**Hand-over note: visit to a robot rental firm**

The firm hires out cells for welding, part handling and machine tending. It wants a floor-standing six-axis industrial robot arm for its fleet, 2,000 a year. Units change site every few weeks and are programmed by people who are new to them.

**Work**
- Payload 10 kg. Reach 1,420 mm, from the base's turning axis to the wrist centre.
- Tool moments of 22, 22 and 9.8 N·m on axes 4, 5 and 6.
- At least 170°/s on axes 1 to 3, 350°/s on 4 and 5, and 500°/s on 6.
- The base turns through at least 300°.
- Repeatability ±0.1 mm.

**Fitting in**
- At most 145 kg.
- Feet within 320 mm square, on the fleet's floor plates: four M16 on a 244 mm square.
- Tool plate to ISO 9409-1-63-4-M6.
- Hirers' hoses snag when they hang outside. They need a clear way of at least 45 mm along the forearm and through the tool plate.
- With the wrist straight, the last 300 mm up to the tool plate must pass a machine opening of 180 × 120 mm.
- At the elbow: air at 6 bar, and 24 V with three inputs and three outputs.
- The drive cabinet exists. It gives 200 V three-phase; the arm may draw 1 kW on average.

**Hard use**
- Weld spatter, grinding dust and coolant mist.
- The arm must not drop when power fails.
- Beginners run axes into their end stops at full speed. Small parts may be spent in that, but the main structure must stay fit for use.
- Wrists get crashed. The depot wants to change one without taking the rest of the arm apart.

# The design

**1. What 10 kg at full stretch asks of the joints**

Links of 600, 200 and 640 mm on a shoulder 150 mm out reach 150 + 600 + √(200² + 640²) = 1,420 mm. A 22 N·m moment puts the payload's centre 22 / 98 = 0.22 m beyond the wrist centre. I estimate 18 kg for the lower arm, 12 for the elbow, 10 for the forearm and 3.5 for the wrist. The shoulder then holds 98 × 1.49 + 266 = 412 N·m, and the elbow 98 × 0.89 + 75 = 162 N·m.

| Axis | Holds, N·m (J4 to J6: tool alone) | Rated, N·m | Motor × ratio, no losses | Brake × ratio |
|---|---|---|---|---|
| J1 | inertia only | 490 | 6 × 130 = 780 | 1,560 |
| J2 | 412 | 600 | 8 × 121 = 968 | 1,452 |
| J3 | 162 | 230 | 2.4 × 121 = 290 | 484 |
| J4 | 22 | 40 | 0.9 × 83 = 75 | 108 |
| J5 | 22 | 22 | 0.55 × 83 = 46 | 66 |
| J6 | 9.8 | 13 | 0.55 × 49 = 27 | 39 |

J1 swings about 60 kg·m² at full stretch. 490 N·m brings that to 210°/s in about 0.45 s, leaving out the rotor's inertia.

**2. A 50 mm hole through a wrist that fits a machine door**

- Two wrist motors at the elbow, driving through nested tubes, would leave the forearm's side free. But two driven tubes, their bearings and the forearm's own wall would have to share the 29 mm between a 52 mm hose tube and J4's 110 mm bearing bore. The motors therefore lie in a closed bay beside the hose way.
- A fork with a full gear housing on each side would be 2 × 103 = 206 mm wide. The head hangs on one side instead, in a 60 × 76 × 8 crossed-roller bearing. Over its screw heads the wrist is 154 × 106 mm.

**3. High ratio from gears with open middles**

A bevel pair of 6:1 behind a 60/17 spur pair gives J5 only 0.55 × 21 = 12 N·m. J4 and J5 therefore use two-start hypoid pinions against 47-tooth face rings: 47/2 × 60/17 = 83:1. J6 uses a 25-tooth ring nested inside J5's, then 18- and 30-tooth bevels, 49:1 in all. Sliding costs torque: I estimate 22 to 33 N·m at J5, depending on friction. Shims in 0.02 mm steps set the mesh, J4's and J5's to 0.03 mm of play.

**4. Three large joints and the cables through the base**

Cycloidal reducers with built-in main bearings carry J1 to J3. J1's is hollow, so the harness rises through a 50 mm tube and its motor stands 100 mm off the axis. A solid reducer would leave the harness to wrap round the base over 340° of travel.

J2's carrier is held by nine M10 on a 55 mm radius. At 30 kN each they hold 9 × 30 × 55 × 0.15 = 2,230 N·m by friction, against a 1,500 N·m peak. They run in steel inserts, since the arm is aluminium. J3's six M8 need 16.5 kN each for its 610 N·m peak.

**5. Iron below, aluminium where it swings**

Pedestal and turret are iron. The lower arm, elbow, forearm, wrist housing and head are A356-T6. The lower arm's casting weighs about 9 kg; in iron it would be about 24 kg, which uses up the whole mass allowance and adds some 44 N·m at the shoulder.

**6. Beginners and end stops**

J1 at full speed carries about ½ × 60 × 3.67² = 400 J, again without the rotor. A soft S355 finger in the turret meets a capped 20 mm pin on the pedestal at 171°. It yields at 345 × 26³/6 / 49 = 21 kN, which limits the load on the castings. J2 and J3 have hardened-and-tempered steel pins with polyurethane caps between them, and no part that gives way. J4 to J6 have no end stops: the cabinet's travel limits must halt J4 at 190°, before its leads overwind, and that has to be proved on your cabinet.

**7. Wires that twist, and mist that creeps in**

Cores lie loose in sleeves, so each twists by itself. The wrist leads wind round the hose tube: at most 190° over 326 mm, or 580°/m. I treat the harness as a wearing part; its life at that twist has to be tested. At J4, J5 and the wrist's hose way, lip seals run on hardened sleeves, and the motor bay has a foam gasket and IP68 glands. The air hose and tool socket end on a bracket at the elbow.

**How the pieces are made, at 2,000 a year**

- Sand casting: pedestal, turret, lower arm, wrist housing. Cores form the first three's hollows; machined faces carry 3 mm of stock.
- Gravity die casting: elbow, forearm, head. The volume justifies metal dies; the shapes need draft and a parting through their axes.
- Gears: 16MnCr5, turned, hobbed or milled, case-hardened, with seats ground. Hypoid and bevel pairs are lapped and kept as sets.
- Motor plates and shaft housing: milled 6061 bar. Clamp rings, sleeves, pins, rear cover and flange: turned.
- Sheet covers, guard and brackets: laser-cut, bent where needed. Gaskets: die-cut.
- Bought: six servos with brakes and absolute encoders, three reducers, bearings, seals, sockets, glands, clips, cells.

**Order of assembly**

1. Pedestal: hanger with encoder board, cable tube, J1 reducer, centre gear.
2. Turret with its seal and stops, then the J1 motor.
3. Lower arm with both reducers already bolted on; J2 motor.
4. Elbow; J3 motor; J4 pinion, wheel, motor plate and motor; J4 ring, bearing and clamp ring.
5. Wrist on the bench, then into the forearm. Forearm onto the J4 ring; rear cover with the hose tube.
6. Outlet bracket and cable stay, then harness, clips, glands, connector plate, covers.

**Service:** for a wrist change, take off the forearm cover, unplug two motors and undo four M5 from the front; the joint is resealed afterwards. To renew the J1 finger, open the cable clip above it and loosen one set screw; a bent finger must first be sawn off below the turret.

**Check against the brief**

| Target | Verdict |
|---|---|
| 10 kg, 1,420 mm | Met by calculation; J2 at 412 of 600 N·m |
| Moments 22 / 22 / 9.8 N·m | J4 and J6 met by estimate (40 and 13). J5 missed unless friction is near the low end of my estimate, which has to be measured: at the high end its 22 N·m leave nothing for the head's own weight, 1 to 2 N·m, or for the 6 N·m that a loaded J6 can add. It needs 22 + 2 + 6 = 30 N·m, so a motor of at least 0.55 × 30/22 = 0.75 N·m, or more if the measured friction is higher; its room in the bay has to be worked out |
| Speeds | Met by gearing for each axis alone: 190°/s at the slowest main axis, 400 and 600°/s at the wrist. Met too when J5 and J6 run together in the adverse sense, at 350 and 500°/s: the J6 motor then turns at 1,715 + 4,085 = 5,800 of its 6,000 rpm. That is why its wheel has 40 teeth; 45 would ask for 6,530 rpm, and leave J6 about 440°/s |
| Base turn 300° | Met, 340° |
| ±0.1 mm | To be tested. With the middle shim, as drawn, J5 has 0.06 mm of tooth play at 40 mm radius, which is 0.15 mm at the tool plate if the load reverses. At assembly it is therefore shimmed to 0.03 mm, which halves that; trials must show that the pair still runs free. J4's 0.06 mm at 58.5 mm radius adds 0.10 mm when the wrist is bent square, so J4 must be shimmed to 0.03 mm too |
| 145 kg | Met by estimate, 130 kg; to be weighed |
| Feet and anchors | Met, 283 mm square, M16 on 244 |
| Tool plate | Pilot, threads and dowel met; centring bore missed, as the 50 mm passage takes its place. Do your tools need it? Those that do must go on an adapter that centres on the 80 mm pilot, and it narrows the hose way to 40 mm, below your 45: which counts more there? |
| 45 mm hose way | Width met, 50 mm. Cover missed in part: between the tube's end and the wrist head, hoses lie open for 226 mm and can still snag. A smooth flexible sleeve must enclose them there, 45 mm clear inside, held at the head and free to slide and turn in the hose tube as J4 and J5 move; its fit and life have to be tested |
| 180 × 120 opening | Met, 154 × 106 |
| Elbow services | Met: 4 mm air hose, usually rated 10 bar; 8-pole socket for 24 V, 0 V and the six signals |
| 200 V, 1 kW average | Voltage met; power to be measured |
| Spatter, dust, mist | To be tested |
| No drop | Met by brake ratings: J2 1,452 against 412 N·m, J3 484 against 162, J5 66 against 30 |
| Castings survive the stops | J1 to be tested. Missed at J2: an estimated 47 kN puts about 300 MPa on the arm's pin hole, above A356's yield of 165 MPa, so inspect it after an overrun. The hole yields at 47 × 165/300 = 26 kN, so J2 needs a part that gives way at about 20 kN, which leaves room for these estimates; it is still to be sized. Missed at J3 too: its pin hole yields at about 15 kN, where the 5 mm cap has taken up at most ½ × 15 × 5 = 38 J of an estimated ½ × 11 × 3.67² = 74 J. J3 also needs a yielding part, set below 15 kN |
| Wrist change | Met: four M5 from the front, and four plugs behind one cover |
| Site changes | Lifting strength met: the turret has three M12 eyebolt threads, good for 240 kg each at 45°, against 130 kg. The arm's pose and balance on the slings have to be tested |

Another weak spot is the cable loop at the shoulder. I estimate that it flexes as on a 29 mm radius where 42 is usual. A longer loop would hang far lower, so its lowest tie is the first place to inspect. As it carries 200 V, it must still get its 42 mm, with a sprung guide to hold up the slack; the guide has to be worked out.

You won't find the parts that are still to be worked out in the model that follows: the cable loop's guide, J2's and J3's yielding parts, J5's larger motor and the hose sleeve. Its release waits for these five and for your answer on the centring bore; an adapter for it, if your tools need one, can follow during trials.

design.py (build123d, millimetres) builds the pieces and their assembly, and ends with product, the parts list, where each made piece names the folder of its shop programs. Part 1 of 5:

FILE: design.py
"""Six-axis hollow-wrist industrial robot: 10 kg payload, 1420 mm reach."""

import math
from collections import defaultdict
from functools import cache, partial
from typing import NamedTuple

from build123d import *


# ---------------------------------------------------------------- axes and pose
SHOULDER_OUT, SHOULDER_UP = 150, 450
ARM_LENGTH, ELBOW_OFFSET, FOREARM_LENGTH, FLANGE_OUT = 600, 200, 640, 100
ARM_LEAN, FOREARM_RISE, WRIST_DROP = -20, 15, 6
CENTRE = [(0, 0)]

# ---------------------------------------------------------------- shop standards
PITCH = {3: 0.5, 4: 0.7, 5: 0.8, 6: 1, 8: 1.25, 10: 1.5, 12: 1.75}
TAP_DRILL = {3: 2.5, 4: 3.3, 5: 4.2, 6: 5, 8: 6.8, 10: 8.5, 12: 10.2}
CLEAR = {3: 3.4, 4: 4.5, 5: 5.5, 6: 6.6, 8: 9, 10: 11, 16: 18}
LEAD_IN = 0.5  # chamfer on every seat and spigot
STOCK = 3  # left on cast faces that are machined
DRAFT = math.tan(math.radians(2))
POINT, JIG_POINT = (math.tan(math.radians(90 - angle / 2)) for angle in (140, 118))  # cones of the mill's drills and the jigs'
SLIP = 0.03  # clearance of a pilot, taken off the shaft
TIGHT = 0.01  # interference of a ball bearing on its shaft (k5)
LIGHT_PRESS = 0.035  # of a pin in a casting, or a needle bearing in aluminium
PRESS, TURNED_PRESS = 0.05, 0.09  # interference of ground faces, and in a turned bore
NIP = 0.2  # a clamp stands this far off its joint face, so that its screws load the bearing's ring
SHIM = 0.5  # the middle size of a set in steps of 0.02, chosen at assembly


# ---------------------------------------------------------------- places and outlines
def way(side):
    """The direction "+X" ... "-Z"."""
    return Vector(*((1 if side[0] == "+" else -1) * (axis == side[1]) for axis in "XYZ"))


def point(side, level, spot=(0, 0)):
    """level is the coordinate along the side's axis, spot the other two in their order."""
    xyz = list(spot[:2])
    xyz.insert("XYZ".index(side[-1]), level)
    return Vector(*xyz)


def on(side, level, spot=(0, 0), turn=0):
    """A place whose z points to that side."""
    across = (0, 1, 0) if side[1] == "X" else (1, 0, 0)
    return Plane(point(side, level, spot), across, way(side)).location * Rot(0, 0, turn)


def polar(radius, angle, centre=(0, 0)):
    return (centre[0] + radius * math.cos(math.radians(angle)), centre[1] + radius * math.sin(math.radians(angle)))


def bolt_circle(diameter, count, start=0, centre=(0, 0)):
    return [polar(diameter / 2, start + 360 * k / count, centre) for k in range(count)]


def grid(us, vs):
    return [(u, v) for u in us for v in vs]


def both(half):
    """The lower half of an outline or hole pattern, followed by its mirror image."""
    return [*half, *((u, -v, *rest) for u, v, *rest in reversed(half))]


def rounded(u0, v0, u1, v1, r):
    return [(u0 + r, v0 + r, r), (u1 - r, v0 + r, r), (u1 - r, v1 - r, r), (u0 + r, v1 - r, r)]


def belt_arcs(discs):
    """Start, middle and end of each arc of a belt laid anticlockwise round discs (u, v, r); r < 0 is a hollow."""
    normals = []
    for a, b in zip(discs, [*discs[1:], discs[0]]):
        heading = math.atan2(b[1] - a[1], b[0] - a[0])
        normals.append(math.degrees(heading - math.acos((a[2] - b[2]) / math.dist(a[:2], b[:2]))))
    arcs = []
    for disc, first, last in zip(discs, [normals[-1], *normals], normals):
        span = (last - first) % 360 if disc[2] > 0 else -((first - last) % 360)
        arcs.append([polar(disc[2], first + span * share, disc) for share in (0, 0.5, 1)])
    return arcs


def belt(axis, level, discs, grow=0):
    """Sketch of arcs and tangents across an axis."""
    arcs = [[point(axis, level, p) for p in arc] for arc in belt_arcs([(u, v, r + grow) for u, v, r in discs])]
    edges = []
    for arc, following in zip(arcs, [*arcs[1:], arcs[0]]):
        edges += [Edge.make_three_point_arc(*arc), Edge.make_line(arc[2], following[0])]
    return Face(Wire(edges))


def slab(axis, start, end, discs, draft=0, edge=0):
    """A belt outline drawn from start to end; it narrows by the draft, and its far edge is rounded."""
    near, far = belt(axis, start, discs), belt(axis, end, discs, -draft * abs(end - start))
    if draft:
        solid = Solid.make_loft([near.outer_wire(), far.outer_wire()], ruled=True)
    else:
        solid = Solid.extrude(near, point(axis, end - start))
    if edge:
        rim = [e for e in solid.edges() if abs(e.center().dot(way("+" + axis)) - end) < 1e-3]
        solid = solid.fillet(edge, rim)
    return solid


def corner_arcs(corners):
    """For each corner (u, v) or (u, v, r) of a polygon: the point, or start, middle and end of its fillet."""
    out = []
    for before, here, after in zip([corners[-1], *corners], corners, [*corners[1:], corners[0]]):
        if len(here) == 2:
            out.append([here])
            continue
        tip = Vector(*here[:2])
        back, forth = ((Vector(*p[:2]) - tip).normalized() for p in (before, after))
        half = math.acos(back.dot(forth)) / 2
        leg, sag = here[2] / math.tan(half), here[2] / math.sin(half) - here[2]
        out.append([(p.X, p.Y) for p in (tip + back * leg, tip + (back + forth).normalized() * sag, tip + forth * leg)])
    return out


def polygon(axis, level, corners):
    """Sketch of a polygon with filleted corners across an axis."""
    runs = [[point(axis, level, p) for p in run] for run in corner_arcs(corners)]
    edges = []
    for run, following in zip(runs, [*runs[1:], runs[0]]):
        edges += [Edge.make_three_point_arc(*run)] if len(run) == 3 else []
        edges.append(Edge.make_line(run[-1], following[0]))
    return Face(Wire(edges))


def prism(axis, start, end, corners):
    return Solid.extrude(polygon(axis, start, corners), point(axis, end - start))


def spun(section, place=Location()):
    """A section of (radius, height) revolved about the z of a place."""
    return place * Solid.revolve(polygon("Y", 0, section), 360, Axis.Z)


def rod(diameter, z0, z1, place=Location()):
    return spun([(0, z0), (diameter / 2, z0), (diameter / 2, z1), (0, z1)], place)


def inside_corners(part):
    """The edges where the faces of a casting meet in a hollow."""
    sides, corners = defaultdict(list), []
    for face in part.faces():
        for edge in face.edges():
            sides[edge].append(face)
    for edge, faces in sides.items():
        if len(faces) == 2 and edge.length > 0.01:
            a, b = (face.normal_at(edge @ 0.5) for face in faces)
            corners += [edge] * (a.dot(b) < 0.97 and part.solid().is_inside(edge @ 0.5 + (a - b).normalized() * 0.2))
    return corners


def stepped(start, outside, inside=(), edge=0.4):
    """Section of a turned piece from steps (diameter, up to z), with its standing edges chamfered."""

    def flank(steps, sign):
        points, z = [], start
        for k, (diameter, end) in enumerate(steps):
            r = diameter / 2
            rise = [sign * (r - steps[j][0] / 2) if 0 <= j < len(steps) else 9 for j in (k - 1, k + 1)]
            low, high = (r > 0 and edge > 0 and step > edge + 0.2 for step in rise)
            points += [(r - sign * edge, z), (r, z + edge)] if low else [(r, z)]
            points += [(r, end - edge), (r - sign * edge, end)] if high else [(r, end)]
            z = end
        return points

    return flank(outside, 1) + flank(inside or [(0, outside[-1][1])], -1)[::-1]


# ---------------------------------------------------------------- machined features
# Each is cut from one side; top, floor and level are coordinates along that side's axis.
def sunk(cut, steps):
    """The cutter's room at each spot, from steps of (radius, depth)."""
    section = [(0, -steps[0][1]), *((r, -depth) for r, depth in steps)]
    section += [(0, -steps[-1][1])] if steps[-1][0] else []
    return [spun(section, on(cut.side, cut.top, spot)) for spot in cut.spots]


class Facing(NamedTuple):
    """A free-standing face within the box (u0, v0, u1, v1)."""

    side: str
    level: float
    box: tuple
    stock: float = STOCK + 1

    def solids(self):
        u0, v0, u1, v1 = self.box
        face = polygon(self.side, self.level, [(u0, v0), (u1, v0), (u1, v1), (u0, v1)])
        return [Solid.extrude(face, way(self.side) * self.stock)]


class Bore(NamedTuple):
    """A round pocket; a seat is H7 and has a lead-in. cored: the hole that is there already."""

    side: str
    spots: list
    d: float
    top: float
    floor: float
    cored: float = 0
    seat: bool = False

    def solids(self):
        r = self.d / 2
        mouth = [(r + LEAD_IN, 0), (r, LEAD_IN)] if self.seat else [(r, 0)]
        return sunk(self, [*mouth, (r, abs(self.top - self.floor))])


class LeadIn(NamedTuple):
    """The chamfer of a seat that is bored from the other side."""

    side: str
    spots: list
    d: float
    top: float

    def solids(self):
        return sunk(self, [(self.d / 2 + LEAD_IN, 0), (self.d / 2 - LEAD_IN, 2 * LEAD_IN)])


class Spigot(NamedTuple):
    """A round boss with a lead-in, cleared out to a larger diameter."""

    side: str
    spots: list
    d: float
    top: float
    floor: float
    cleared: float

    def solids(self):
        r, out, depth = self.d / 2, self.cleared / 2, abs(self.top - self.floor)
        section = [(r - LEAD_IN, 0), (out, 0), (out, -depth), (r, -depth), (r, -LEAD_IN)]
        return [spun(section, on(self.side, self.top, spot)) for spot in self.spots]


class Drill(NamedTuple):
    """A hole that ends in the drill's "point", is "flat" at its floor, or is "reamed" to H7."""

    side: str
    spots: list
    d: float
    top: float
    floor: float
    kind: str = "point"
    cone: float = POINT

    def solids(self):
        r, depth = self.d / 2, abs(self.top - self.floor)
        ends = {
            "flat": [],
            "point": [(0, depth + r * self.cone)],
            "reamed": [(r - 0.1, depth), (r - 0.1, depth + 1), (0, depth + 1 + (r - 0.1) * POINT)],
        }
        return sunk(self, [(r, 0), (r, depth), *ends[self.kind]])


class Tap(NamedTuple):
    """A metric tapped hole, drilled two pitches deeper. fine: its pitch, if that isn't the coarse one."""

    side: str
    spots: list
    m: int
    top: float
    depth: float
    fine: float = 0

    @property
    def pitch(self):
        return self.fine or PITCH[self.m]

    @property
    def core(self):
        return self.m - self.fine if self.fine else TAP_DRILL[self.m]

    @property
    def drilled(self):
        return self.depth + 2 * self.pitch

    def solids(self):
        r, core = self.m / 2, self.core / 2
        steps = [(r, 0), (r, self.depth), (core, self.depth), (core, self.drilled), (0, self.drilled + core * POINT)]
        return sunk(self, steps)


class Sink(NamedTuple):
    """A 90 degree countersink for an ISO 10642 head."""

    side: str
    spots: list
    m: int
    top: float

    @property
    def d(self):
        return 2.24 * self.m

    def solids(self):
        return sunk(self, [(self.d / 2, 0), (0, self.d / 2)])


class Slot(NamedTuple):
    """A straight slot with round ends between two spots."""

    side: str
    spots: list
    d: float
    top: float
    floor: float

    def solids(self):
        return [slab(self.side[1], self.top, self.floor, [(*spot, self.d / 2) for spot in self.spots])]


class Groove(NamedTuple):
    """A face groove for an O-ring of bore d, in a joint that stands open by the nip."""

    side: str
    spots: list
    d: float
    top: float

    def solids(self):
        r, floor = self.d / 2, NIP - FACE_DEPTH
        return [spun([(r, floor), (r + FACE_WIDTH, floor), (r + FACE_WIDTH, 0), (r, 0)], on(self.side, self.top, spot)) for spot in self.spots]


def witness(side, spot, level, cone=POINT):
    """One of the two dimples that stand abreast when their axis is at zero"""
    sense = sum(way(side))
    return Drill(side, [spot], 2, level + 0.5 * sense, level - 0.7 * sense, cone=cone)


def machine(cuts):
    """Takes the features out of the part that is being built."""
    for cut in cuts:
        add(cut.solids(), mode=Mode.SUBTRACT)


# ---------------------------------------------------------------- sheet metal
class Flange(NamedTuple):
    """Stands in an anticlockwise outline for its edge a to b. Its own corners are (along that edge, out from the bend)."""

    a: tuple
    b: tuple
    angle: float
    corners: list
    holes: list = []

    @property
    def length(self):
        return math.dist(self.a, self.b)

    @property
    def heading(self):
        return math.degrees(math.atan2(self.b[1] - self.a[1], self.b[0] - self.a[0]))


class Sheet(NamedTuple):
    """holes: (u, v, diameter), or the corners of a window. The inside radius of each bend is the thickness."""

    thickness: float
    corners: list
    holes: list = []


def window(u0, v0, u1, v1, r):
    return [(u0, v0, r), (u1, v0, r), (u1, v1, r), (u0, v1, r)]


def punched(spots, diameter):
    return [(u, v, diameter) for u, v in spots]


def flipped(item):
    """A flange's corner, hole or further flange, seen from the side from which the first panel is drawn."""
    if isinstance(item, Flange):
        return item._replace(a=flipped(item.a), b=flipped(item.b))
    return [flipped(p) for p in item] if isinstance(item, list) else (item[0], -item[1], *item[2:])


def panel_of(flange, thickness):
    return Sheet(thickness, flipped([(0, 0), *flange.corners, (flange.length, 0)]), flipped(flange.holes))


def folded(sheet, place=Location()):
    """The panels and bends of a sheet piece; the first panel lies on z = 0."""
    t = sheet.thickness
    corners = [p for item in sheet.corners for p in (item[:2] if isinstance(item, Flange) else [item])]
    holes = [prism("Z", 0, t, h) if isinstance(h, list) else rod(h[2], 0, t, Pos(*h[:2])) for h in sheet.holes]
    panel = prism("Z", 0, t, corners)
    solids = [place * (panel.cut(*holes) if holes else panel)]
    for flange in (item for item in sheet.corners if isinstance(item, Flange)):
        root = place * Pos(*flange.a) * Rot(0, 0, flange.heading)
        height, sense = (2 * t, -1) if flange.angle > 0 else (-t, 1)
        edge = polygon("Y", 0, [(0, 0), (flange.length, 0), (flange.length, t), (0, t)])
        solids.append(root * Solid.revolve(edge, abs(flange.angle), Axis((0, 0, height), (sense, 0, 0))))
        solids += folded(panel_of(flange, t), root * Pos(0, 0, height) * Rot(-flange.angle, 0, 0) * Pos(0, 0, -height))
    return solids


def sheet_piece(sheet):
    with BuildPart() as piece:
        add(folded(sheet))
    return piece.part


def turned_piece(section, cuts=(), gaps=()):
    with BuildPart() as piece:
        revolve(polygon("Y", 0, section), Axis.Z)
        machine(cuts)
        if gaps:
            add(gaps, mode=Mode.SUBTRACT)
    return piece.part


class Plate(NamedTuple):
    """A piece milled from flat bar: its outline across an axis, and its features."""

    axis: str
    start: float
    end: float
    discs: list
    cuts: list


def milled_piece(plate):
    with BuildPart() as piece:
        extrude(belt(plate.axis, plate.start, plate.discs), plate.end - plate.start, dir=way("+" + plate.axis))
        machine(plate.cuts)
    return piece.part


# ---------------------------------------------------------------- gears
PRESSURE_ANGLE = math.radians(20)
BACKLASH, BEVEL_BACKLASH = 0.06, 0.009  # of the module, on each gear; the bevel pair is set by shims


def half_gap(module, teeth, radius, backlash=BACKLASH):
    """Half the angle of an involute tooth gap at a radius."""
    base = module * teeth / 2 * math.cos(PRESSURE_ANGLE)
    roll = math.acos(base / max(radius, base))
    return (math.pi / 2 + backlash) / teeth + math.tan(roll) - roll - math.tan(PRESSURE_ANGLE) + PRESSURE_ANGLE


class Spur(NamedTuple):
    """Involute teeth from z0 to z1, one of them on +x."""

    module: float
    teeth: int
    z0: float
    z1: float

    @property
    def radius(self):
        return self.module * self.teeth / 2

    @property
    def tip_d(self):
        return self.module * (self.teeth + 2)

    def gaps(self):
        root, tip = self.radius - 1.25 * self.module, self.radius + 1.05 * self.module
        foot = max(self.radius * math.cos(PRESSURE_ANGLE), root + 0.2 * self.module)
        radii = (root, foot, (foot + tip) / 2, tip)
        left = [polar(r, math.degrees(half_gap(self.module, self.teeth, r))) for r in radii]
        right, out = flipped(left), (tip + self.module, 0)
        edges = [Edge.make_line(right[0], left[0])]
        for flank in (left, right):
            edges += [Edge.make_line(*flank[:2]), Edge.make_three_point_arc(*flank[1:]), Edge.make_line(flank[3], out)]
        gap = Pos(0, 0, self.z0) * Solid.extrude(Face(Wire(edges)), (0, 0, self.z1 - self.z0))
        return [Rot(0, 0, 360 * (k + 0.5) / self.teeth) * gap for k in range(self.teeth)]


def meshed(place, gear, mate_place, mate):
    """The place, turned so that the gear's teeth fall into its mate's gaps."""
    to_mate, from_mate = (place.inverse() * mate_place).position, (mate_place.inverse() * place).position
    sense = round(place.z_axis.direction.dot(mate_place.z_axis.direction))
    phase = math.degrees(math.atan2(from_mate.Y, from_mate.X)) * mate.teeth
    return place * Rot(0, 0, math.degrees(math.atan2(to_mate.Y, to_mate.X)) - (180 - sense * phase) / gear.teeth)


class Keyway(NamedTuple):
    """A broached keyway on +x, out to a radius."""

    width: float
    out: float
    z0: float
    z1: float

    def solids(self):
        return [prism("Z", self.z0, self.z1, both([(0, -self.width / 2), (self.out, -self.width / 2)]))]


class Key(NamedTuple):
    """A square DIN 6885 A key; it lies on +x, behind or before a face."""

    shaft: float
    width: float
    length: float
    depth: float

    def seat(self, face, sense=-1):
        spots = [(0, face + sense * (0.8 + along)) for along in (self.width / 2, self.length - self.width / 2)]
        return Slot("+X", spots, self.width, self.shaft / 2 + 0.2, self.shaft / 2 - self.depth)

    def keyway(self, z0, z1):
        return Keyway(self.width, self.shaft / 2 + self.width - self.depth + 0.2, z0, z1)


STARTS = 2  # the hypoid pinions are cylindrical threads
HYPOID_FLANK = math.tan(math.radians(30))
HYPOID_PLAY, END_RELIEF = 0.06, 0.03  # as lapped; each pair is kept as a set
TIP_RELIEF, TIP_BAND = 0.02, 0.3  # the pinions' flanks fall away toward the crest, so that its edge carries nothing
RUN_OUT = 3  # of the threading tool, behind the heel


class Hypoid(NamedTuple):
    """A ring with face teeth on the pitch plane z = 0, generated by its pinion, which comes from -x at y = offset."""

    teeth: int
    inner: float
    outer: float
    offset: float
    radius: float  # the pinion's pitch radius
    lead: float
    addendum: float
    nose: float  # the thread's ends, back from the ring's axis
    heel: float

    @property
    def ratio(self):
        return self.teeth / STARTS

    @property
    def tip(self):
        return self.radius + self.addendum

    @property
    def root(self):
        return self.radius - self.addendum - 0.2

    @property
    def module(self):
        return self.lead / STARTS / math.pi

    @property
    def axial_flank(self):
        return math.sqrt(HYPOID_FLANK**2 - (self.lead / math.tau / self.radius) ** 2)

    def groove_width(self, radius):
        return self.lead / STARTS / 2 + 2 * (radius - self.radius) * self.axial_flank

    def flank(self, r, side):
        """The farthest point to one side that the turning thread reaches on a circle of the pitch plane."""
        screw, chord, reaches = self.lead / math.tau, math.sqrt(self.tip**2 - self.radius**2), []
        for y in (chord * k / 100 for k in range(-100, 101)):
            swing = math.asin(min((abs(self.offset) + y) / r, 1))
            crest = screw * (math.atan2(y, self.radius) + self.ratio * (math.pi - swing)) - r * math.cos(swing)
            reaches.append(side * crest + (self.lead / STARTS - self.groove_width(math.hypot(y, self.radius))) / 2)
        return Vector(*polar(r, math.degrees(side * max(reaches) / math.copysign(screw, self.offset) / self.ratio)))

    def track(self, count):
        """Stations along the first gap: the tip of its vee, and the way across it."""
        first, span, stations = self.inner - 1.8, self.outer - self.inner + 3.6, []
        flanks = [Edge.make_spline([self.flank(first + span * k / 8, side) for k in range(-1, 10)]) for side in (-1, 1)]
        for share in (k / (count - 1) for k in range(count)):
            middle = (self.flank(first + span * share, -1) + self.flank(first + span * share, 1)) / 2
            a, b = (flank.closest_points(middle)[0] for flank in flanks)
            width = (b - a).length + HYPOID_PLAY + END_RELIEF * (2 * share - 1) ** 2
            stations.append(((a + b) / 2 - Vector(0, 0, width / 2 / HYPOID_FLANK), (b - a).normalized()))
        return stations

    def gaps(self):
        vees = []
        for tip, across in self.track(6):
            rise = self.addendum + 0.1 - tip.Z
            vees.append(Wire.make_polygon([tip, *(tip + (across * side * HYPOID_FLANK + Vector(0, 0, 1)) * rise for side in (-1, 1))]))
        gap = Solid.make_loft(vees)
        return [Rot(0, 0, 360 * k / self.teeth) * gap for k in range(self.teeth)]

    def groove_angles(self, z):
        """Where the pinion's grooves pass a height; z = 0 is abreast of the ring's axis, and there a crest would lie on +x."""
        return [math.copysign(360, -self.offset) * (z / self.lead - (k + 0.5) / STARTS) % 360 for k in range(STARTS)]

    def grooves(self):
        """The pinion's threads, turn by turn."""
        knee = self.tip - TIP_BAND
        flank = [(r, -self.groove_width(r) / 2 - TIP_RELIEF * max(r - knee, 0) / TIP_BAND) for r in (self.root, knee, self.tip + 0.1)]
        section = polygon("Y", 0, both(flank))
        left = Solid.sweep(section, Wire([Edge.make_helix(self.lead, self.lead, self.radius, lefthand=True)]), is_frenet=True)
        groove, start = left if self.offset > 0 else left.mirror(Plane.XZ), -self.heel - RUN_OUT
        turns = range(math.ceil((RUN_OUT - self.nose - start) / self.lead))
        return [Pos(0, 0, start + k * self.lead) * Rot(0, 0, angle) * groove for angle in self.groove_angles(start) for k in turns]


class Bevel(NamedTuple):
    """Straight stub teeth for a right-angle pair; the apex is the origin, the body lies toward -z, a gap on +x."""

    teeth: int
    mate: int
    module: float = 2.5
    face: float = 8

    @property
    def cone(self):
        return math.atan2(self.teeth, self.mate)

    @property
    def distance(self):
        return self.module * math.hypot(self.teeth, self.mate) / 2

    @property
    def toe(self):
        return 1 - self.face / self.distance

    def at(self, height, share=1):
        """(radius, z) of the point that high over the pitch cone at the heel, drawn in toward the apex."""
        sin, cos = math.sin(self.cone), math.cos(self.cone)
        return (share * (self.distance * sin + height * cos), share * (height * sin - self.distance * cos))

    def flank(self, height):
        """A point on the +y flank of the first gap, at the heel."""
        teeth = self.teeth / math.cos(self.cone)
        radius = self.module * teeth / 2
        along, across = polar(radius + height, math.degrees(half_gap(self.module, teeth, radius + height, BEVEL_BACKLASH)))
        r, z = self.at(along - radius)
        return Vector(r, across, z)

    def crown(self):
        """The blank's section round the teeth, from the heel to the toe."""
        tip, under = 0.8 * self.module, -1.2 * self.module
        return [self.at(under), self.at(tip), self.at(tip, self.toe), self.at(under, self.toe)]

    def profile(self):
        return [self.flank(h * self.module) for h in (-1, -0.6, 0.1, 0.95)]

    def gaps(self):
        sections = []
        for share in (self.toe - 0.03, 1.03):
            left = [p * share for p in self.profile()]
            right = [Vector(p.X, -p.Y, p.Z) for p in left]
            edges = [Edge.make_line(right[0], left[0]), Edge.make_line(*left[:2]), Edge.make_three_point_arc(*left[1:])]
            edges += [Edge.make_line(left[3], right[3]), Edge.make_three_point_arc(*right[:0:-1])]
            sections.append(Wire([*edges, Edge.make_line(right[1], right[0])]))
        gap = Solid.make_loft(sections, ruled=True)
        return [Rot(0, 0, 360 * k / self.teeth) * gap for k in range(self.teeth)]


# ---------------------------------------------------------------- standard parts
CAP_HEAD = {3: 5.5, 4: 7, 5: 8.5, 6: 10, 8: 13, 10: 16}
BUTTON_HEAD = {3: 5.7, 4: 7.6, 5: 9.5, 6: 10.5}
THIN_NUT = {8: (13, 4), 10: (16, 5)}  # ISO 4035: flats, height
HEX_KEY = {3: 2.5, 4: 3, 5: 4, 6: 5, 8: 6, 10: 8}
SCREW_NORM = {"Cap screw": "ISO4762", "Button screw": "ISO7380", "Sunk screw": "ISO10642", "Set screw": "ISO4026", "Plug": "ISO4026"}


def hexagon_corners(flats):
    return bolt_circle(flats / math.cos(math.pi / 6), 6)


def hexagon(flats, z0, z1):
    return prism("Z", z0, z1, hexagon_corners(flats))


@cache
def make_screw(kind, m, length):
    r, tip = m / 2, min(0.12 * m, 0.6)
    if kind == "Cap screw":
        rim = CAP_HEAD[m] / 2
        head, key = [(r, 0), (rim, 0), (rim, 0.9 * m), (rim - 0.1 * m, m)], HEX_KEY[m]
    elif kind == "Button screw":
        rim = BUTTON_HEAD[m] / 2
        head, key = [(r, 0), (rim, 0), (rim, 0.08 * m), (0.75 * rim, 0.4 * m, m / 2), (0.42 * m, 0.55 * m)], 0.62 * m
    elif kind == "Sunk screw":
        head, key = [(r, -0.62 * m), (1.12 * m, 0)], 0.62 * m
    else:
        head, key = [(r, 0)], m / 2
    top = head[-1][1]
    with BuildPart() as screw:
        revolve(polygon("Y", 0, [(0, -length), (r - tip, -length), (r, tip - length), *head, (0, top)]), Axis.Z)
        add(hexagon(key, top - 0.4 * m, top), mode=Mode.SUBTRACT)
    return screw.part


@cache
def make_nut(m, flats, height):
    with BuildPart() as nut:
        add(hexagon(flats, 0, height))
        Hole(m / 2)
    return nut.part


def ring_section(bore, outside, width, edge=0.3):
    return stepped(0, [(outside, width)], [(bore, width)], edge)


@cache
def make_ring(*sizes):
    """A washer, a sleeve, or one ring of a bearing."""
    return turned_piece(ring_section(*sizes))


def make_grooved_ring(bore, outside, width, ring):
    """A ring of a deep-groove bearing, whose balls are drawn as a rib on the inner one"""
    race = outside if ring == "inner" else bore
    track = [(race, 0.3 * width), (race + 0.4 * width, 0.7 * width), (race, width)]
    return turned_piece(stepped(0, *((track, [(bore, width)]) if ring == "inner" else ([(outside, width)], track)), 0.3))


@cache
def make_dowel(d, length):
    return turned_piece(stepped(0, [(d, length)]))


SEAL_PRESS = 0.2  # ISO 6194 allowance on a rubber-covered case


@cache
def make_lip_seal(shaft, outside, width):
    """The oil is toward +z."""
    r, out = shaft / 2, (outside + SEAL_PRESS) / 2
    lip = [(out - 1.2, width), (out - 1.2, 1.2), (r + 1.6, 1.2), (r + 1, width - 1), (r, width - 1), (r, width - 1.8)]
    return turned_piece([(r + 0.6, 0), (out, 0), (out, width), *lip])


O_CORD, O_DEPTH, O_WIDTH = 2, 1.6, 2.6  # round a pilot
FACE_CORD, FACE_DEPTH, FACE_WIDTH = 1.5, 1.15, 2  # between faces


@cache
def make_o_ring(bore, cord):
    with BuildPart() as ring:
        Torus((bore + cord) / 2, cord / 2)
    return ring.part


def o_groove(diameter, z):
    """The groove round a pilot."""
    r = diameter / 2
    return spun(both([(r - O_DEPTH, -O_WIDTH / 2), (r + 1, -O_WIDTH / 2)]), Pos(0, 0, z))


class Bearing(NamedTuple):
    bore: float
    outside: float
    width: float
    race: float  # where the inner ring ends
    sold_as: str
    grams: float = 0


BEARINGS = {
    "7001": Bearing(12, 28, 8, 18.2, "angular-contact ball bearing 7001A, 12 x 28 x 8, matched for light preload", 21),
    "7201": Bearing(12, 32, 10, 20.2, "angular-contact ball bearing 7201B, 12 x 32 x 10, matched for light preload", 36),
    "7202": Bearing(15, 35, 11, 22.7, "angular-contact ball bearing 7202B, 15 x 35 x 11, matched for light preload", 45),
    "NK15": Bearing(15, 23, 16, 15, "needle roller bearing NK15/16, 15 x 23 x 16", 22),
    "NK17": Bearing(17, 25, 16, 17, "needle roller bearing NK17/16, 17 x 25 x 16", 24),
    "NK20": Bearing(20, 28, 16, 20, "needle roller bearing NK20/16, 20 x 28 x 16", 27),
    "6801": Bearing(12, 21, 5, 15.5, "deep-groove ball bearing 6801, 12 x 21 x 5", 6),
    "6813": Bearing(65, 85, 10, 73, "deep-groove ball bearing 6813, 65 x 85 x 10", 130),
    "RB11012": Bearing(110, 135, 12, 122, "crossed-roller bearing RB11012, 110 x 135 x 12", 400),
    "RA6008": Bearing(60, 76, 8, 68, "crossed-roller bearing RA6008, 60 x 76 x 8", 90),
    "RA7008": Bearing(70, 86, 8, 78, "crossed-roller bearing RA7008, 70 x 86 x 8", 100),
}
DEEP_GROOVE = ("6801", "6813")
FLOAT, WAVE_PRESS = 1.5, 0.2  # one of a shaft's two deep-groove bearings floats on a wave washer
WAVE_WASHERS = {"6801": (17, 20.8, 0.25), "6813": (77, 84.6, 0.6)}  # bore, outside, strip


def make_wave_washer(size):
    bore, outside, strip = WAVE_WASHERS[size]
    crests = [(round(outside / 4) * k, (k % 2) * (FLOAT + WAVE_PRESS - strip)) for k in range(-3, 4)]
    with BuildPart() as washer:
        with BuildSketch(Plane.XZ):
            with BuildLine():
                for lift in (0, strip):
                    Spline([(x, z + lift) for x, z in crests], tangents=[(1, 0)] * len(crests))
                for x, z in (crests[0], crests[-1]):
                    Line((x, z), (x, z + strip))
            make_face()
        extrude(amount=outside, both=True)
        add(spun(ring_section(bore, outside, 3, 0), Pos(0, 0, -0.5)), mode=Mode.INTERSECT)
    return washer.part


BUFFER_CROWN, BUFFER_STRETCH = 1.5, 0.5
J1_BUFFER_D, J2_BUFFER_D, J3_BUFFER_D = 24, 32, 26
STOP_D, J2_STOP_D = 16, 20  # solid pins in reamed holes
STOP_PINS = {"Stop pin": (STOP_D, 46), "J2 stop pin": (J2_STOP_D, 46), "Arm stop pin": (J2_STOP_D, 58)}


def make_buffer(diameter, pin, height):
    """A polyurethane cap, stretched over a stop pin that stands out by the height."""
    r, grip, top = diameter / 2, (pin - BUFFER_STRETCH) / 2, height + BUFFER_CROWN
    return turned_piece([(grip, 0), (r, 0), (r, top, 1.5), (0, top), (0, height), (grip, height)])


def make_grommet(hole, depth, bore, lip):
    """A split rubber plug with a collar on z = 0; its lip, of that thickness, closes round the wires."""
    inside = [(hole - 4, 2 - lip)] * (lip < depth + 2) + [(bore, 2)]
    return turned_piece(stepped(-depth, [(hole + 2 * SEAL_PRESS, 0), (hole + 2.4, 2)], inside))


GLAND_STEM, GLAND_HEIGHT = 6, 16


def make_gland():
    with BuildPart() as gland:
        revolve(polygon("Y", 0, stepped(-GLAND_STEM, [(GLAND_THREAD.m, 0), (13, GLAND_HEIGHT)], edge=0.8)), Axis.Z)
        add([hexagon(14, 0, 3), hexagon(14, 7, GLAND_HEIGHT - 3)])
        add(rod(LEAD_D + 2, -GLAND_STEM, 0), mode=Mode.SUBTRACT)
        Hole(LEAD_D / 2)
    return gland.part


SHEATH_D, BUSH_D, BUSH_LENGTH = 28, 36, 20  # the smooth grey sleeve round the arm's cables, and its bush
CLIP_WIDTH, CLIP_BAND, CLIP_TAB = 14, 2, 9
BOOT = 11  # from the middle of a hold to where the cables' jackets end, in a glue-lined boot


@cache
def make_sheath_bush():
    return turned_piece(stepped(-BUSH_LENGTH / 2, [(BUSH_D + 0.5, BUSH_LENGTH / 2)], [(SHEATH_D, BUSH_LENGTH / 2)], 1))


def clip_eye(bore):
    """The middle of a P-clip's loop, which runs along x; its screw is at the origin."""
    r = bore / 2 + CLIP_BAND
    return (0, r + CLIP_TAB, r)


@cache
def make_clip(bore):
    _, out, r = clip_eye(bore)
    eye = on("+X", -CLIP_WIDTH / 2, (out, r))
    with BuildPart() as clip:
        extrude(polygon("Z", 0, window(-CLIP_WIDTH / 2, -7, CLIP_WIDTH / 2, out + 3, 2)), CLIP_BAND)
        add(rod(2 * r - 0.4, 0, CLIP_WIDTH, eye))
        add(rod(bore, 0, CLIP_WIDTH, eye), mode=Mode.SUBTRACT)
        Hole(CLEAR[5] / 2)
    return clip.part


# ---------------------------------------------------------------- servo motors (flange on z = 0, shaft toward -z)
class Servo(NamedTuple):
    name: str
    sold_as: str
    square: float
    flange: float
    pilot: tuple  # diameter, height
    bolts: tuple  # circle, thread
    shaft: tuple  # diameter, length, key width, end thread; without a key it ends in a pinion
    lengths: tuple  # to the ends of stator, brake and encoder cap
    cap_d: float
    grams: tuple  # stator, rotor, brake, encoder

    def holes(self, centre=(0, 0), turn=0):
        return bolt_circle(self.bolts[0], 4, 45 + turn, centre)


BIG = Servo("Shoulder servo", "AC servo motor 200 V 2.5 kW, 8 N m, 11 A, to 5000 rpm, with 90 V brake of 12 N m, absolute encoder and oil seal",
            130, 14, (110, 6), (145, 8), (19, 40, 6, 6), (125, 173, 204), 104, (5300, 1700, 2200, 350))
SWING = Servo("Turret servo", "AC servo motor 200 V 1.8 kW, 6 N m, 8 A, to 5000 rpm, with 90 V brake of 12 N m, absolute encoder and oil seal",
              130, 14, (110, 6), (145, 8), (19, 40, 6, 6), (108, 156, 187), 104, (4500, 1450, 2200, 350))
MID = Servo("Elbow servo", "AC servo motor 200 V 1 kW, 2.4 N m, 5 A, to 5000 rpm, with 90 V brake of 4 N m, absolute encoder and oil seal",
            80, 9, (70, 5), (90, 5), (14, 30, 5, 4), (105, 148, 176), 78, (1700, 550, 700, 180))
ROLL = Servo("Roll servo", "AC servo motor 200 V 400 W, 0.9 N m, 2.8 A, to 6000 rpm, with 90 V brake of 1.3 N m, absolute encoder, "
             "oil seal and pinion shaft", 60, 6, (50, 5), (70, 4), (10, 24, 0, 0), (60, 88, 108), 58, (750, 220, 350, 80))
TILT = Servo("Wrist servo", "AC servo motor 200 V 250 W, 0.55 N m, 1.8 A, to 6000 rpm, with 90 V brake of 0.8 N m, absolute encoder, "
             "oil seal and pinion shaft", 40, 5, (30, 5), (46, 3), (10, 24, 0, 0), (60, 84, 100), 40, (400, 130, 190, 40))
SHAFT_THREAD = 14
MOTOR_PINION = Spur(0.5, 17, -24, -14)  # cut on the small servos' hardened shafts
SMALL_SOCKETS = {  # power and encoder, which take unlike plugs; z leaves the socket's mouth
    ROLL: [on("-Z", 86, (x, -46)) for x in (12, -12)],
    TILT: [on("+Z", 103, (x, -11)) for x in (-7, 7)],
}
ROUND_SOCKETS = [(21, 17), (16, 12.2)]  # M17 and M12: outside and mouth
FLAT_SOCKETS = [(5.1, 3.6), (4.55, 2.25)]  # Micro-Fit 2 x 3 and JST GH 6: half the mouth


def octagon(flats, level, r=3):
    return polygon("Z", level, [(*p, r) for p in bolt_circle(flats / math.cos(math.pi / 8), 8, 22.5)])


@cache
def make_stator(servo):
    half, end = servo.square / 2, servo.lengths[0]
    with BuildPart() as stator:
        extrude(polygon("Z", 0, window(-half, -half, half, half, 0.13 * servo.square)), servo.flange)
        extrude(octagon(servo.square, 0), end)
        add(rod(servo.pilot[0] - SLIP, -servo.pilot[1], 0))
        add(o_groove(servo.pilot[0], -servo.pilot[1] / 2), mode=Mode.SUBTRACT)
        add(rod(half + 2, servo.flange + 4, end), mode=Mode.SUBTRACT)
        Hole(servo.shaft[0] / 2 + SLIP)
        with Locations(*servo.holes()):
            Hole(CLEAR[servo.bolts[1]] / 2)
    return stator.part


@cache
def make_rotor(servo):
    d, length, key, thread = servo.shaft
    stator, brake, _ = servo.lengths
    with BuildPart() as rotor:
        add(rod(d, -length if key else MOTOR_PINION.z1, brake + 4))
        add(rod(servo.square / 2, servo.flange + 6, stator - 2))  # magnets
        add(rod(0.6 * servo.square, stator + 2, stator + 6))  # brake disc
        add(rod(servo.cap_d / 2, brake + 3, brake + 5))  # code disc
        if key:
            add(slab("X", 0, d / 2 + 0.4 * key, [(0, -length + 8, key / 2), (0, -14, key / 2)]))
            add(rod(thread, -length, SHAFT_THREAD - length), mode=Mode.SUBTRACT)
        else:
            add(rod(MOTOR_PINION.tip_d, MOTOR_PINION.z0, MOTOR_PINION.z1))
            add(MOTOR_PINION.gaps(), mode=Mode.SUBTRACT)
    return rotor.part


@cache
def make_brake(servo):
    start, end, _ = servo.lengths
    with BuildPart() as brake:
        extrude(octagon(servo.square, start), end - start)
        chamfer(brake.edges().group_by(Axis.Z)[0] + brake.edges().group_by(Axis.Z)[-1], 0.8)
        add(rod(0.6 * servo.square + 2, start, start + 7), mode=Mode.SUBTRACT)
        add(rod(servo.shaft[0] + 2 * SLIP, start, end), mode=Mode.SUBTRACT)
    return brake.part


def encoder_socket(servo):
    """The mouth of the M12 socket on the side of a large servo's cap."""
    return on("+X", servo.cap_d / 2 + 6, (0, servo.lengths[1] + 13))


@cache
def make_encoder(servo):
    _, start, end = servo.lengths
    taper = 0.98 if servo in SMALL_SOCKETS else 0.84
    with BuildPart() as cap:
        loft([octagon(servo.cap_d, start, 8), octagon(taper * servo.cap_d, end, 8)], ruled=True)
        fillet(cap.edges().group_by(Axis.Z)[-1], servo.cap_d / 20)
        if servo is TILT:
            for mouth, (u, v) in zip(SMALL_SOCKETS[servo], FLAT_SOCKETS):
                add(mouth * prism("Z", -9, 0, window(-u - 1.1, -v - 1.1, u + 1.1, v + 1.1, 1)))
                add(mouth * prism("Z", -6, 0, window(-u, -v, u, v, 0.2)), mode=Mode.SUBTRACT)
        else:
            if servo is ROLL:
                add(slab("Z", start + 4, end - 3, [(-12, -46, 12), (12, -46, 12), (7, -24, 4), (-7, -24, 4)], edge=2))
            for mouth, (outside, bore) in zip(SMALL_SOCKETS.get(servo, [encoder_socket(servo)])[::-1], ROUND_SOCKETS[::-1]):
                add(rod(outside, -16, 0, mouth))
                add(rod(bore, -1, 0, mouth), mode=Mode.SUBTRACT)
        add(rod(servo.cap_d / 2 + 6, start, start + 8), mode=Mode.SUBTRACT)
    return cap.part


POWER_SOCKET_D = {SWING: 27, BIG: 27, MID: 21}  # M23 and M17


def power_mouth(servo):
    """The mouth of the swivelling angled socket, which stands on z = 0."""
    d = POWER_SOCKET_D[servo]
    return on("+X", d, (0, 0.8 * d))


@cache
def make_power_socket(servo):
    d = POWER_SOCKET_D[servo]
    with BuildPart() as socket:
        add(slab("Z", 0, 1.4 * d, rounded(-d / 2 - 1, -d / 2 - 1, d / 2 + 1, d / 2 + 1, 7), edge=5))
        add(rod(d, -d, 0, power_mouth(servo)))
        add(rod(d - 4, -1, 0, power_mouth(servo)), mode=Mode.SUBTRACT)
    return socket.part


# ---------------------------------------------------------------- cycloidal reducers
class Reducer(NamedTuple):
    """z = 0 is the case's mounting face, with the motor toward +z. Discs, pins and main bearing are inside."""

    name: str
    sold_as: str
    flange: tuple  # diameter, far face
    barrel: tuple  # diameter, far end, top of the pilot
    carrier: tuple  # diameter, output face, top, bore
    case_bolts: list
    case_m: int
    case_dowel: list
    carrier_bolts: list
    carrier_m: int
    carrier_seat: float  # where those bolts' heads bear
    carrier_dowel: list
    sun: Spur
    crank: Spur
    pins: int
    grams: tuple  # case, carrier, one crank

    @property
    def cranks(self):
        return bolt_circle(2 * (self.sun.radius + self.crank.radius), 3)

    @property
    def ratio(self):
        return 1 + self.pins * self.crank.teeth / self.sun.teeth


def pillars(radius, spread):
    """Bolts in three groups between the cranks."""
    return [polar(radius, middle + step) for middle in (60, 180, 300) for step in spread]


J1_MOTOR_ANGLE = 100
J1_CASE_BOLTS = [polar(100, J1_MOTOR_ANGLE + 22.5 * k) for k in (2, 3, 4, 5, 6, 7, 8, 9, 12, 13, 14)]
RV1 = Reducer("J1 reducer", "hollow cycloidal reducer RV-50C, 490 N m, with main bearing",
              (222, -60), (182, -60, 7), (176, -65, 0, 66), J1_CASE_BOLTS, 8, [(100, 0)],
              pillars(59, (-20, 0, 20)), 10, -20, [(-78, 0)],
              Spur(1.25, 61, 1, 10.5), Spur(1.25, 37, 2, 10), 52, (6200, 7900, 160))
RV2 = Reducer("J2 reducer", "cycloidal reducer RV-60N, 600 N m, with main bearing",
              (183, -18), (150, -40, 6), (138, -44, 10, 34), bolt_circle(168, 16, 11.25), 8, [(84, 0)],
              pillars(55, (-20, 0, 20)), 10, -4, [(-38, 0)],
              Spur(1, 18, -74, -64), Spur(1, 54, -42, -34), 40, (2000, 5200, 210))
RV3 = Reducer("J3 reducer", "cycloidal reducer RV-25N, 245 N m, with main bearing",
              (133, -15), (112, -38, 5), (104, -42, 10, 27), bolt_circle(123, 16, 11.25), 5, [(-61.5, 0)],
              pillars(41, (-11, 11)), 8, -2, [(-28, 0)],
              Spur(0.8, 18, -65, -56), Spur(0.8, 54, -40, -33), 40, (840, 2500, 130))
DOWEL_D, DOWEL_LENGTH = 5, 12
DOWEL_HOLE = DOWEL_LENGTH / 2 + 1
CRANK_D, CRANK_LENGTH = 16, 36
CASE_THREAD = 18
SLOT_TRAVEL, PAIR_TRAVEL = 3, 2


def dowel_slot(side, dowel, face, centre=(0, 0)):
    """A radial slot: the pilot alone centres a reducer, and its dowel only clocks it"""
    (u, v), = dowel
    spots = [polar(math.hypot(u, v) + sense * SLOT_TRAVEL / 2, math.degrees(math.atan2(v, u)), centre) for sense in (-1, 1)]
    return Slot(side, spots, DOWEL_D + SLIP, face, face - sum(way(side)) * DOWEL_HOLE)


def hole_and_slot(side, dowels, d, top, floor):
    """For two dowels of the mating piece: a reamed hole places this one, and a slot that points at the hole clocks it"""
    first, second = dowels
    angle = math.degrees(math.atan2(second[1] - first[1], second[0] - first[0]))
    spots = [polar(sense * PAIR_TRAVEL / 2, angle, second) for sense in (-1, 1)]
    return [Drill(side, [first], d, top, floor, "reamed"), Slot(side, spots, d + SLIP, top, floor)]


def make_reducer_case(rv):
    (flange, far), (barrel, end, pilot), carrier = rv.flange, rv.barrel, rv.carrier[0]
    outside = [(barrel, far)] * (end < far) + [(flange, 0), (barrel - SLIP, pilot)]
    inside = [(carrier + 0.1, -12.05), (carrier + 4.1, -5.95), (carrier + 0.1, pilot)]
    if rv is RV1:
        inside[-1:] = [(carrier + 0.1, 1), (carrier - 2, pilot)]
    with BuildPart() as case:
        revolve(polygon("Y", 0, stepped(end, outside, inside)), Axis.Z)
        add(o_groove(barrel, pilot / 2), mode=Mode.SUBTRACT)
        machine([Drill("+Z", rv.case_bolts, rv.case_m, 0, -CASE_THREAD, "flat"),
                 Drill("+Z", rv.case_dowel, DOWEL_D, 0, -DOWEL_HOLE, "flat")])
    return case.part


def make_reducer_carrier(rv):
    d, face, top, bore = rv.carrier
    with BuildPart() as carrier:
        revolve(polygon("Y", 0, stepped(face, [(d - SLIP, -12), (d + 4, -6), (d - SLIP, top)], [(bore, top)])), Axis.Z)
        machine([Drill("+Z", rv.carrier_bolts, CLEAR[rv.carrier_m], top, face, "flat"),
                 Drill("+Z", rv.carrier_bolts, CAP_HEAD[rv.carrier_m] + 1.5, top, rv.carrier_seat, "flat"),
                 Drill("-Z", rv.carrier_dowel, DOWEL_D, face, face + DOWEL_HOLE, "flat")])
        if rv is RV1:
            machine([Bore("+Z", rv.cranks, CRANK_D + 0.06, top, rv.crank.z0 - CRANK_LENGTH - 0.05),
                     Bore("+Z", CENTRE, BEARINGS["6813"].outside, top, -11), Bore("+Z", CENTRE, 79, top, -12)])
        else:
            machine([Bore("-Z", rv.cranks, CRANK_D + 0.06, face, rv.crank.z1 + CRANK_LENGTH + 0.05),
                     Bore("-Z", rv.cranks, rv.crank.tip_d + 0.6, face, rv.crank.z1 + 1)])
    return carrier.part

def make_reducer_crank(rv):
    gear = rv.crank
    if rv is RV1:
        section = stepped(gear.z0 - CRANK_LENGTH, [(CRANK_D, gear.z0), (gear.tip_d, gear.z1)], edge=0)
    else:
        section = stepped(gear.z0, [(gear.tip_d, gear.z1), (CRANK_D, gear.z1 + CRANK_LENGTH)], edge=0)
    return turned_piece(section, gaps=gear.gaps())


# ================================================================ pedestal (floor frame)
FOOT_HALF, FOOT_SIZE, FOOT_HEIGHT = 141.5, 80, 14
FLOOR_BOLTS = grid((-122, 122), (-122, 122))  # for M16 anchor bolts
PEDESTAL_TOP, PEDESTAL_WALL, PEDESTAL_ROOF = 215, 7, 186
PEDESTAL_RADII, PEDESTAL_FLAT = (151, 121), 131
PEDESTAL_REAR, REAR_HALF, REAR_TOP = -132, 76, 208
REAR_WINDOW = (-54, 22, 54, 182)
PLATE_SCREWS = grid((-62, 62), (24, 114, 182))
TURRET_FLOOR = 277
J1_OUTPUT = TURRET_FLOOR + RV1.carrier[1]
TUBE_FLANGE_D, TUBE_FLANGE, TUBE_RECESS, TUBE_D, PASSAGE = 84, 7, 3, 56, 50
TUBE_SCREWS = bolt_circle(71, 4)
J1_STOP_RADIUS = 127
J1_LUG_FOOT, J1_LUG = 166, [(100, -34, 12), (J1_STOP_RADIUS - 2, 0, 23), (100, 34, 12)]
J1_STOP = Drill("+Z", [(J1_STOP_RADIUS, 0)], J2_STOP_D, PEDESTAL_TOP, PEDESTAL_TOP - 33, "reamed")
J1_SUMP = (-38, -35)  # the grease leaves under the reducer, by a plug above the connector plate
J1_DRAIN = (J1_SUMP[1], 199)
HANGER_SCREWS = [(-72, 34), (-40, 34)]
EARTH_SCREW = (-128, -98)
TOOLING_HOLES = Drill("+Z", bolt_circle(196, 3), 6.6, PEDESTAL_TOP + STOCK, PEDESTAL_ROOF - 3)  # hold it on the mill

PEDESTAL_CUTS = [
    Facing("-Z", 0, (-150, -150, 150, 150)),
    Facing("+Z", PEDESTAL_TOP, (-130, -130, 152, 130)),
    Bore("+Z", CENTRE, RV1.carrier[0], PEDESTAL_TOP, J1_OUTPUT, 50, seat=True),
    Bore("+Z", CENTRE, TUBE_FLANGE_D, J1_OUTPUT, J1_OUTPUT - TUBE_FLANGE, 50, seat=True),
    Tap("+Z", RV1.carrier_bolts, RV1.carrier_m, J1_OUTPUT, 17.5),
    dowel_slot("+Z", RV1.carrier_dowel, J1_OUTPUT),
    Tap("+Z", TUBE_SCREWS, 4, J1_OUTPUT - TUBE_FLANGE, 8),
    J1_STOP,
    Slot("+Z", [J1_SUMP, (-27, -25)], 11, J1_OUTPUT, J1_OUTPUT - TUBE_RECESS),
    Drill("+Z", [J1_SUMP], 10, J1_OUTPUT - TUBE_RECESS, J1_DRAIN[1] - 5),
    Tap("+Z", TOOLING_HOLES.spots, 8, PEDESTAL_TOP, 11),
    Tap("-Z", [EARTH_SCREW], 8, 0, FOOT_HEIGHT + 4.5),
    Tap("-Z", HANGER_SCREWS, 5, PEDESTAL_ROOF, 11),
]
REAR_HOLES = [
    Tap("-X", PLATE_SCREWS, 5, PEDESTAL_REAR, 11),
    Tap("-X", [J1_DRAIN], 10, PEDESTAL_REAR, 13),
    Drill("-X", [J1_DRAIN], 8, PEDESTAL_REAR + 16, J1_SUMP[0] - 1, cone=JIG_POINT),
    witness("-X", (0, REAR_TOP - 5), PEDESTAL_REAR, JIG_POINT),
]
FOOT_CUTS = [
    Drill("+Z", FLOOR_BOLTS, 31, FOOT_HEIGHT + 4, FOOT_HEIGHT, "flat"),
    Drill("+Z", FLOOR_BOLTS, CLEAR[16], FOOT_HEIGHT, -0.5, "flat"),
    Drill("+Z", [EARTH_SCREW], 15, FOOT_HEIGHT + 4, FOOT_HEIGHT, "flat"),
]


def flatted_cone(inset, top, edge):
    """The pedestal's cone with its four flats."""
    bottom, (r0, r1) = -STOCK, PEDESTAL_RADII
    r_top = r0 + (r1 - r0) * (top - bottom) / (PEDESTAL_TOP - bottom)
    half = PEDESTAL_FLAT - inset
    cone = spun([(0, bottom), (r0 - inset, bottom), (r_top - inset, top, edge), (0, top)], Rot(0, 0, 180))
    return cone & slab("Z", bottom, top + 1, rounded(-half, -half, half, half, 20), 0.55 * DRAFT)


@cache
def pedestal_skin():
    with BuildPart() as skin:
        add(flatted_cone(0, PEDESTAL_TOP + STOCK, 6))
        add(slab("Z", -STOCK, REAR_TOP, rounded(PEDESTAL_REAR - 7, -REAR_HALF - 2, 0, REAR_HALF + 2, 14), 0.55 * DRAFT, 5))
        foot = rounded(FOOT_HALF - FOOT_SIZE, FOOT_HALF - FOOT_SIZE, FOOT_HALF, FOOT_HALF, 14)
        with PolarLocations(0, 4):
            add(slab("Z", -STOCK, FOOT_HEIGHT + 2, foot, DRAFT, 3))
        fillet(inside_corners(skin.part), 4)
        add(prism("X", PEDESTAL_REAR, PEDESTAL_REAR - 10, window(-100, FOOT_HEIGHT + 3, 100, REAR_TOP + 4, 1)), mode=Mode.SUBTRACT)
        add(slab("Z", J1_LUG_FOOT, PEDESTAL_TOP + STOCK, J1_LUG, 0.55 * DRAFT))
    return skin.part


@cache
def pedestal_room():
    with BuildPart() as room:
        add(flatted_cone(PEDESTAL_WALL, PEDESTAL_ROOF, 10))
        stop_boss = [(J1_STOP_RADIUS, 0, 22), (J1_STOP_RADIUS + 10, 0, 22)]
        add(slab("Z", PEDESTAL_TOP, J1_LUG_FOOT, stop_boss, DRAFT, 3), mode=Mode.SUBTRACT)
        add(rod(TUBE_D, 100, PEDESTAL_TOP + STOCK))
        add(slab("X", PEDESTAL_REAR - 10, -60, rounded(*REAR_WINDOW, 10)))
    return room.part


def make_pedestal():
    with BuildPart() as pedestal:
        add(pedestal_skin())
        add(pedestal_room(), mode=Mode.SUBTRACT)
        machine([TOOLING_HOLES, *PEDESTAL_CUTS, *FOOT_CUTS, *REAR_HOLES])
    return pedestal.part


# ================================================================ turret (floor frame)
TURRET_RADIUS, TURRET_DECK, TURRET_BOSS = 141, 331, 339
J1_PINION = Spur(2, 20, -55, -41)
J1_WHEEL = Spur(2, 80, 24, 36)
J1_MOTOR = polar(J1_PINION.radius + J1_WHEEL.radius, J1_MOTOR_ANGLE)
J1_MOTOR_FACE, J1_CHAMBER_TOP, J1_PINION_FLOOR = 355, 315, 292
J1_SEAL = J1_CHAMBER_TOP + BEARINGS["6813"].width + FLOAT
J2 = (SHOULDER_OUT, SHOULDER_UP)
J2_FACE, J2_MOTOR_FACE, J2_RECESS = -66, -35, 94
CHIN_TOP = 395
# z, then x and y from and to
UPRIGHT_ROWS = [(274, 0, 132, -75, -27), (CHIN_TOP, 14, 254, -72.5, -29.5), (490, 24, 252, -70.5, -31.5), (551, 78, 250, -69, -33)]
SHROUD_ROWS = [(274, 96, 134, -54, 86), (CHIN_TOP, 114, 255, -54, 18), (460, 116, 253.5, -54, -2), (552, 118, 251, -54, -5)]
UPRIGHT_POCKET = [(30, 344, 8), (88, 344, 8), (35, 408, 8)]
J2_CASE_BOLTS = [(J2[0] + u, J2[1] + v) for u, v in RV2.case_bolts]
J2_STOP_RADIUS, J2_STOPS = 109, (253, 181)
J2_TRACK_D = 2 * J2_STOP_RADIUS + J2_BUFFER_D + 4  # the arm's buffer sweeps this face
J2_BUFFERS = Drill("-Y", [polar(J2_STOP_RADIUS, angle, J2) for angle in J2_STOPS], J2_STOP_D, J2_FACE, J2_FACE + 30, "reamed")
FINGER_D, FINGER_SPOT, FINGER_BOSS = 26, (-J1_STOP_RADIUS, 0), 25  # the socket of J1's stop finger
FINGER_TOP, FINGER_SCREW, FINGER_GROOVE = TURRET_DECK - 3, (0, 314), 2
FINGER_LOCK = Tap("-X", [FINGER_SCREW], 8, -J1_STOP_RADIUS - FINGER_BOSS, 17)
STAY_SCREWS, SHEATH_CLIP = [(-96, -42), (-58, -42)], (-119, -30)
TURRET_CLIP, TURRET_LUG = (-102, 66), (8, 186)
ZERO_MARKS = (205, 282)
J1_PLUGS = [(66, 8), (-20, -62)]  # grease inlet and vent
J2_OUTLET = polar(71, 90, J2)  # the grease enters by the arm's hub, passes through the reducer and leaves above the motor
J1_MOUTH = 62
EYEBOLT_HOLES = [Tap("+Z", [(-116, 31), (86, 83)], 12, TURRET_DECK, 24), Tap("+Z", [(225, -42)], 12, SHROUD_ROWS[-1][0], 24)]

TURRET_CUTS = [
    Facing("-Z", TURRET_FLOOR, (-158, -148, 148, 200)),
    Bore("-Z", CENTRE, RV1.barrel[0], TURRET_FLOOR, TURRET_FLOOR + 8, 166, seat=True),
    Bore("-Z", CENTRE, 174, TURRET_FLOOR + 8, J1_CHAMBER_TOP - 8, 160),
    Bore("-Z", CENTRE, 174, J1_CHAMBER_TOP - 8, J1_CHAMBER_TOP, 54),
    Bore("-Z", CENTRE, BEARINGS["6813"].outside, J1_CHAMBER_TOP, J1_SEAL, 54, seat=True),
    Bore("-Z", CENTRE, 70, J1_SEAL, J1_SEAL + 7, 54, seat=True),
    Bore("-Z", CENTRE, J1_MOUTH, J1_SEAL + 7, TURRET_BOSS + 0.5, 54),
    Drill("-Z", J1_CASE_BOLTS, CLEAR[8], TURRET_FLOOR, TURRET_DECK + 1),
    dowel_slot("-Z", RV1.case_dowel, TURRET_FLOOR),
    Bore("-Z", [FINGER_SPOT], FINGER_D, TURRET_FLOOR, TURRET_DECK + 1, seat=True),
    Facing("+Z", J1_MOTOR_FACE, (-100, 16, 66, 180)),
    Bore("+Z", [J1_MOTOR], SWING.pilot[0], J1_MOTOR_FACE, J1_MOTOR_FACE - 7, 100, seat=True),
    Drill("+Z", [J1_MOTOR], 48, J1_MOTOR_FACE - 7, J1_PINION_FLOOR, "flat"),
    Tap("+Z", SWING.holes(J1_MOTOR, J1_MOTOR_ANGLE), 8, J1_MOTOR_FACE, 19),
    Drill("+Z", J1_CASE_BOLTS, 17, J1_MOTOR_FACE, TURRET_DECK - 9, "flat"),
    Tap("+Z", [*STAY_SCREWS, SHEATH_CLIP, TURRET_CLIP, TURRET_LUG], 5, TURRET_DECK, 11),
    *EYEBOLT_HOLES,
    Tap("-Z", J1_PLUGS, 10, J1_CHAMBER_TOP, 20),
    Bore("-Y", [J2], J2_TRACK_D, J2_FACE - 9, J2_FACE, 130),
    Facing("-Y", J2_FACE, (205, 505, 275, 575), 9),
    Bore("-Y", [J2], RV2.barrel[0], J2_FACE, J2_FACE + 7, 130, seat=True),
    Bore("-Y", [J2], 142, J2_FACE + 7, J2_FACE + 11, 100),
    Bore("-Y", [J2], BIG.pilot[0], J2_FACE + 11, J2_MOTOR_FACE + STOCK + 1, 100, seat=True),
    dowel_slot("-Y", RV2.case_dowel, J2_FACE, J2),
    J2_BUFFERS,
    witness("-Y", polar(98, 270, J2), J2_FACE),
    Bore("+Y", [J2], 184, J2_MOTOR_FACE + 8, J2_MOTOR_FACE, 100),
    LeadIn("+Y", [J2], BIG.pilot[0], J2_MOTOR_FACE),
    Drill("+Y", J2_CASE_BOLTS, 14, J2_MOTOR_FACE, J2_MOTOR_FACE - 10, "flat"),
    Drill("-Y", J2_CASE_BOLTS, CLEAR[8], J2_FACE, J2_MOTOR_FACE - 9),
    Tap("+Y", BIG.holes(J2), 8, J2_MOTOR_FACE, 13),
    Tap("+Y", [J2_OUTLET], 8, J2_MOTOR_FACE, 11),
    Drill("+Y", [J2_OUTLET], TAP_DRILL[8], J2_MOTOR_FACE, J2_FACE + 6),
]
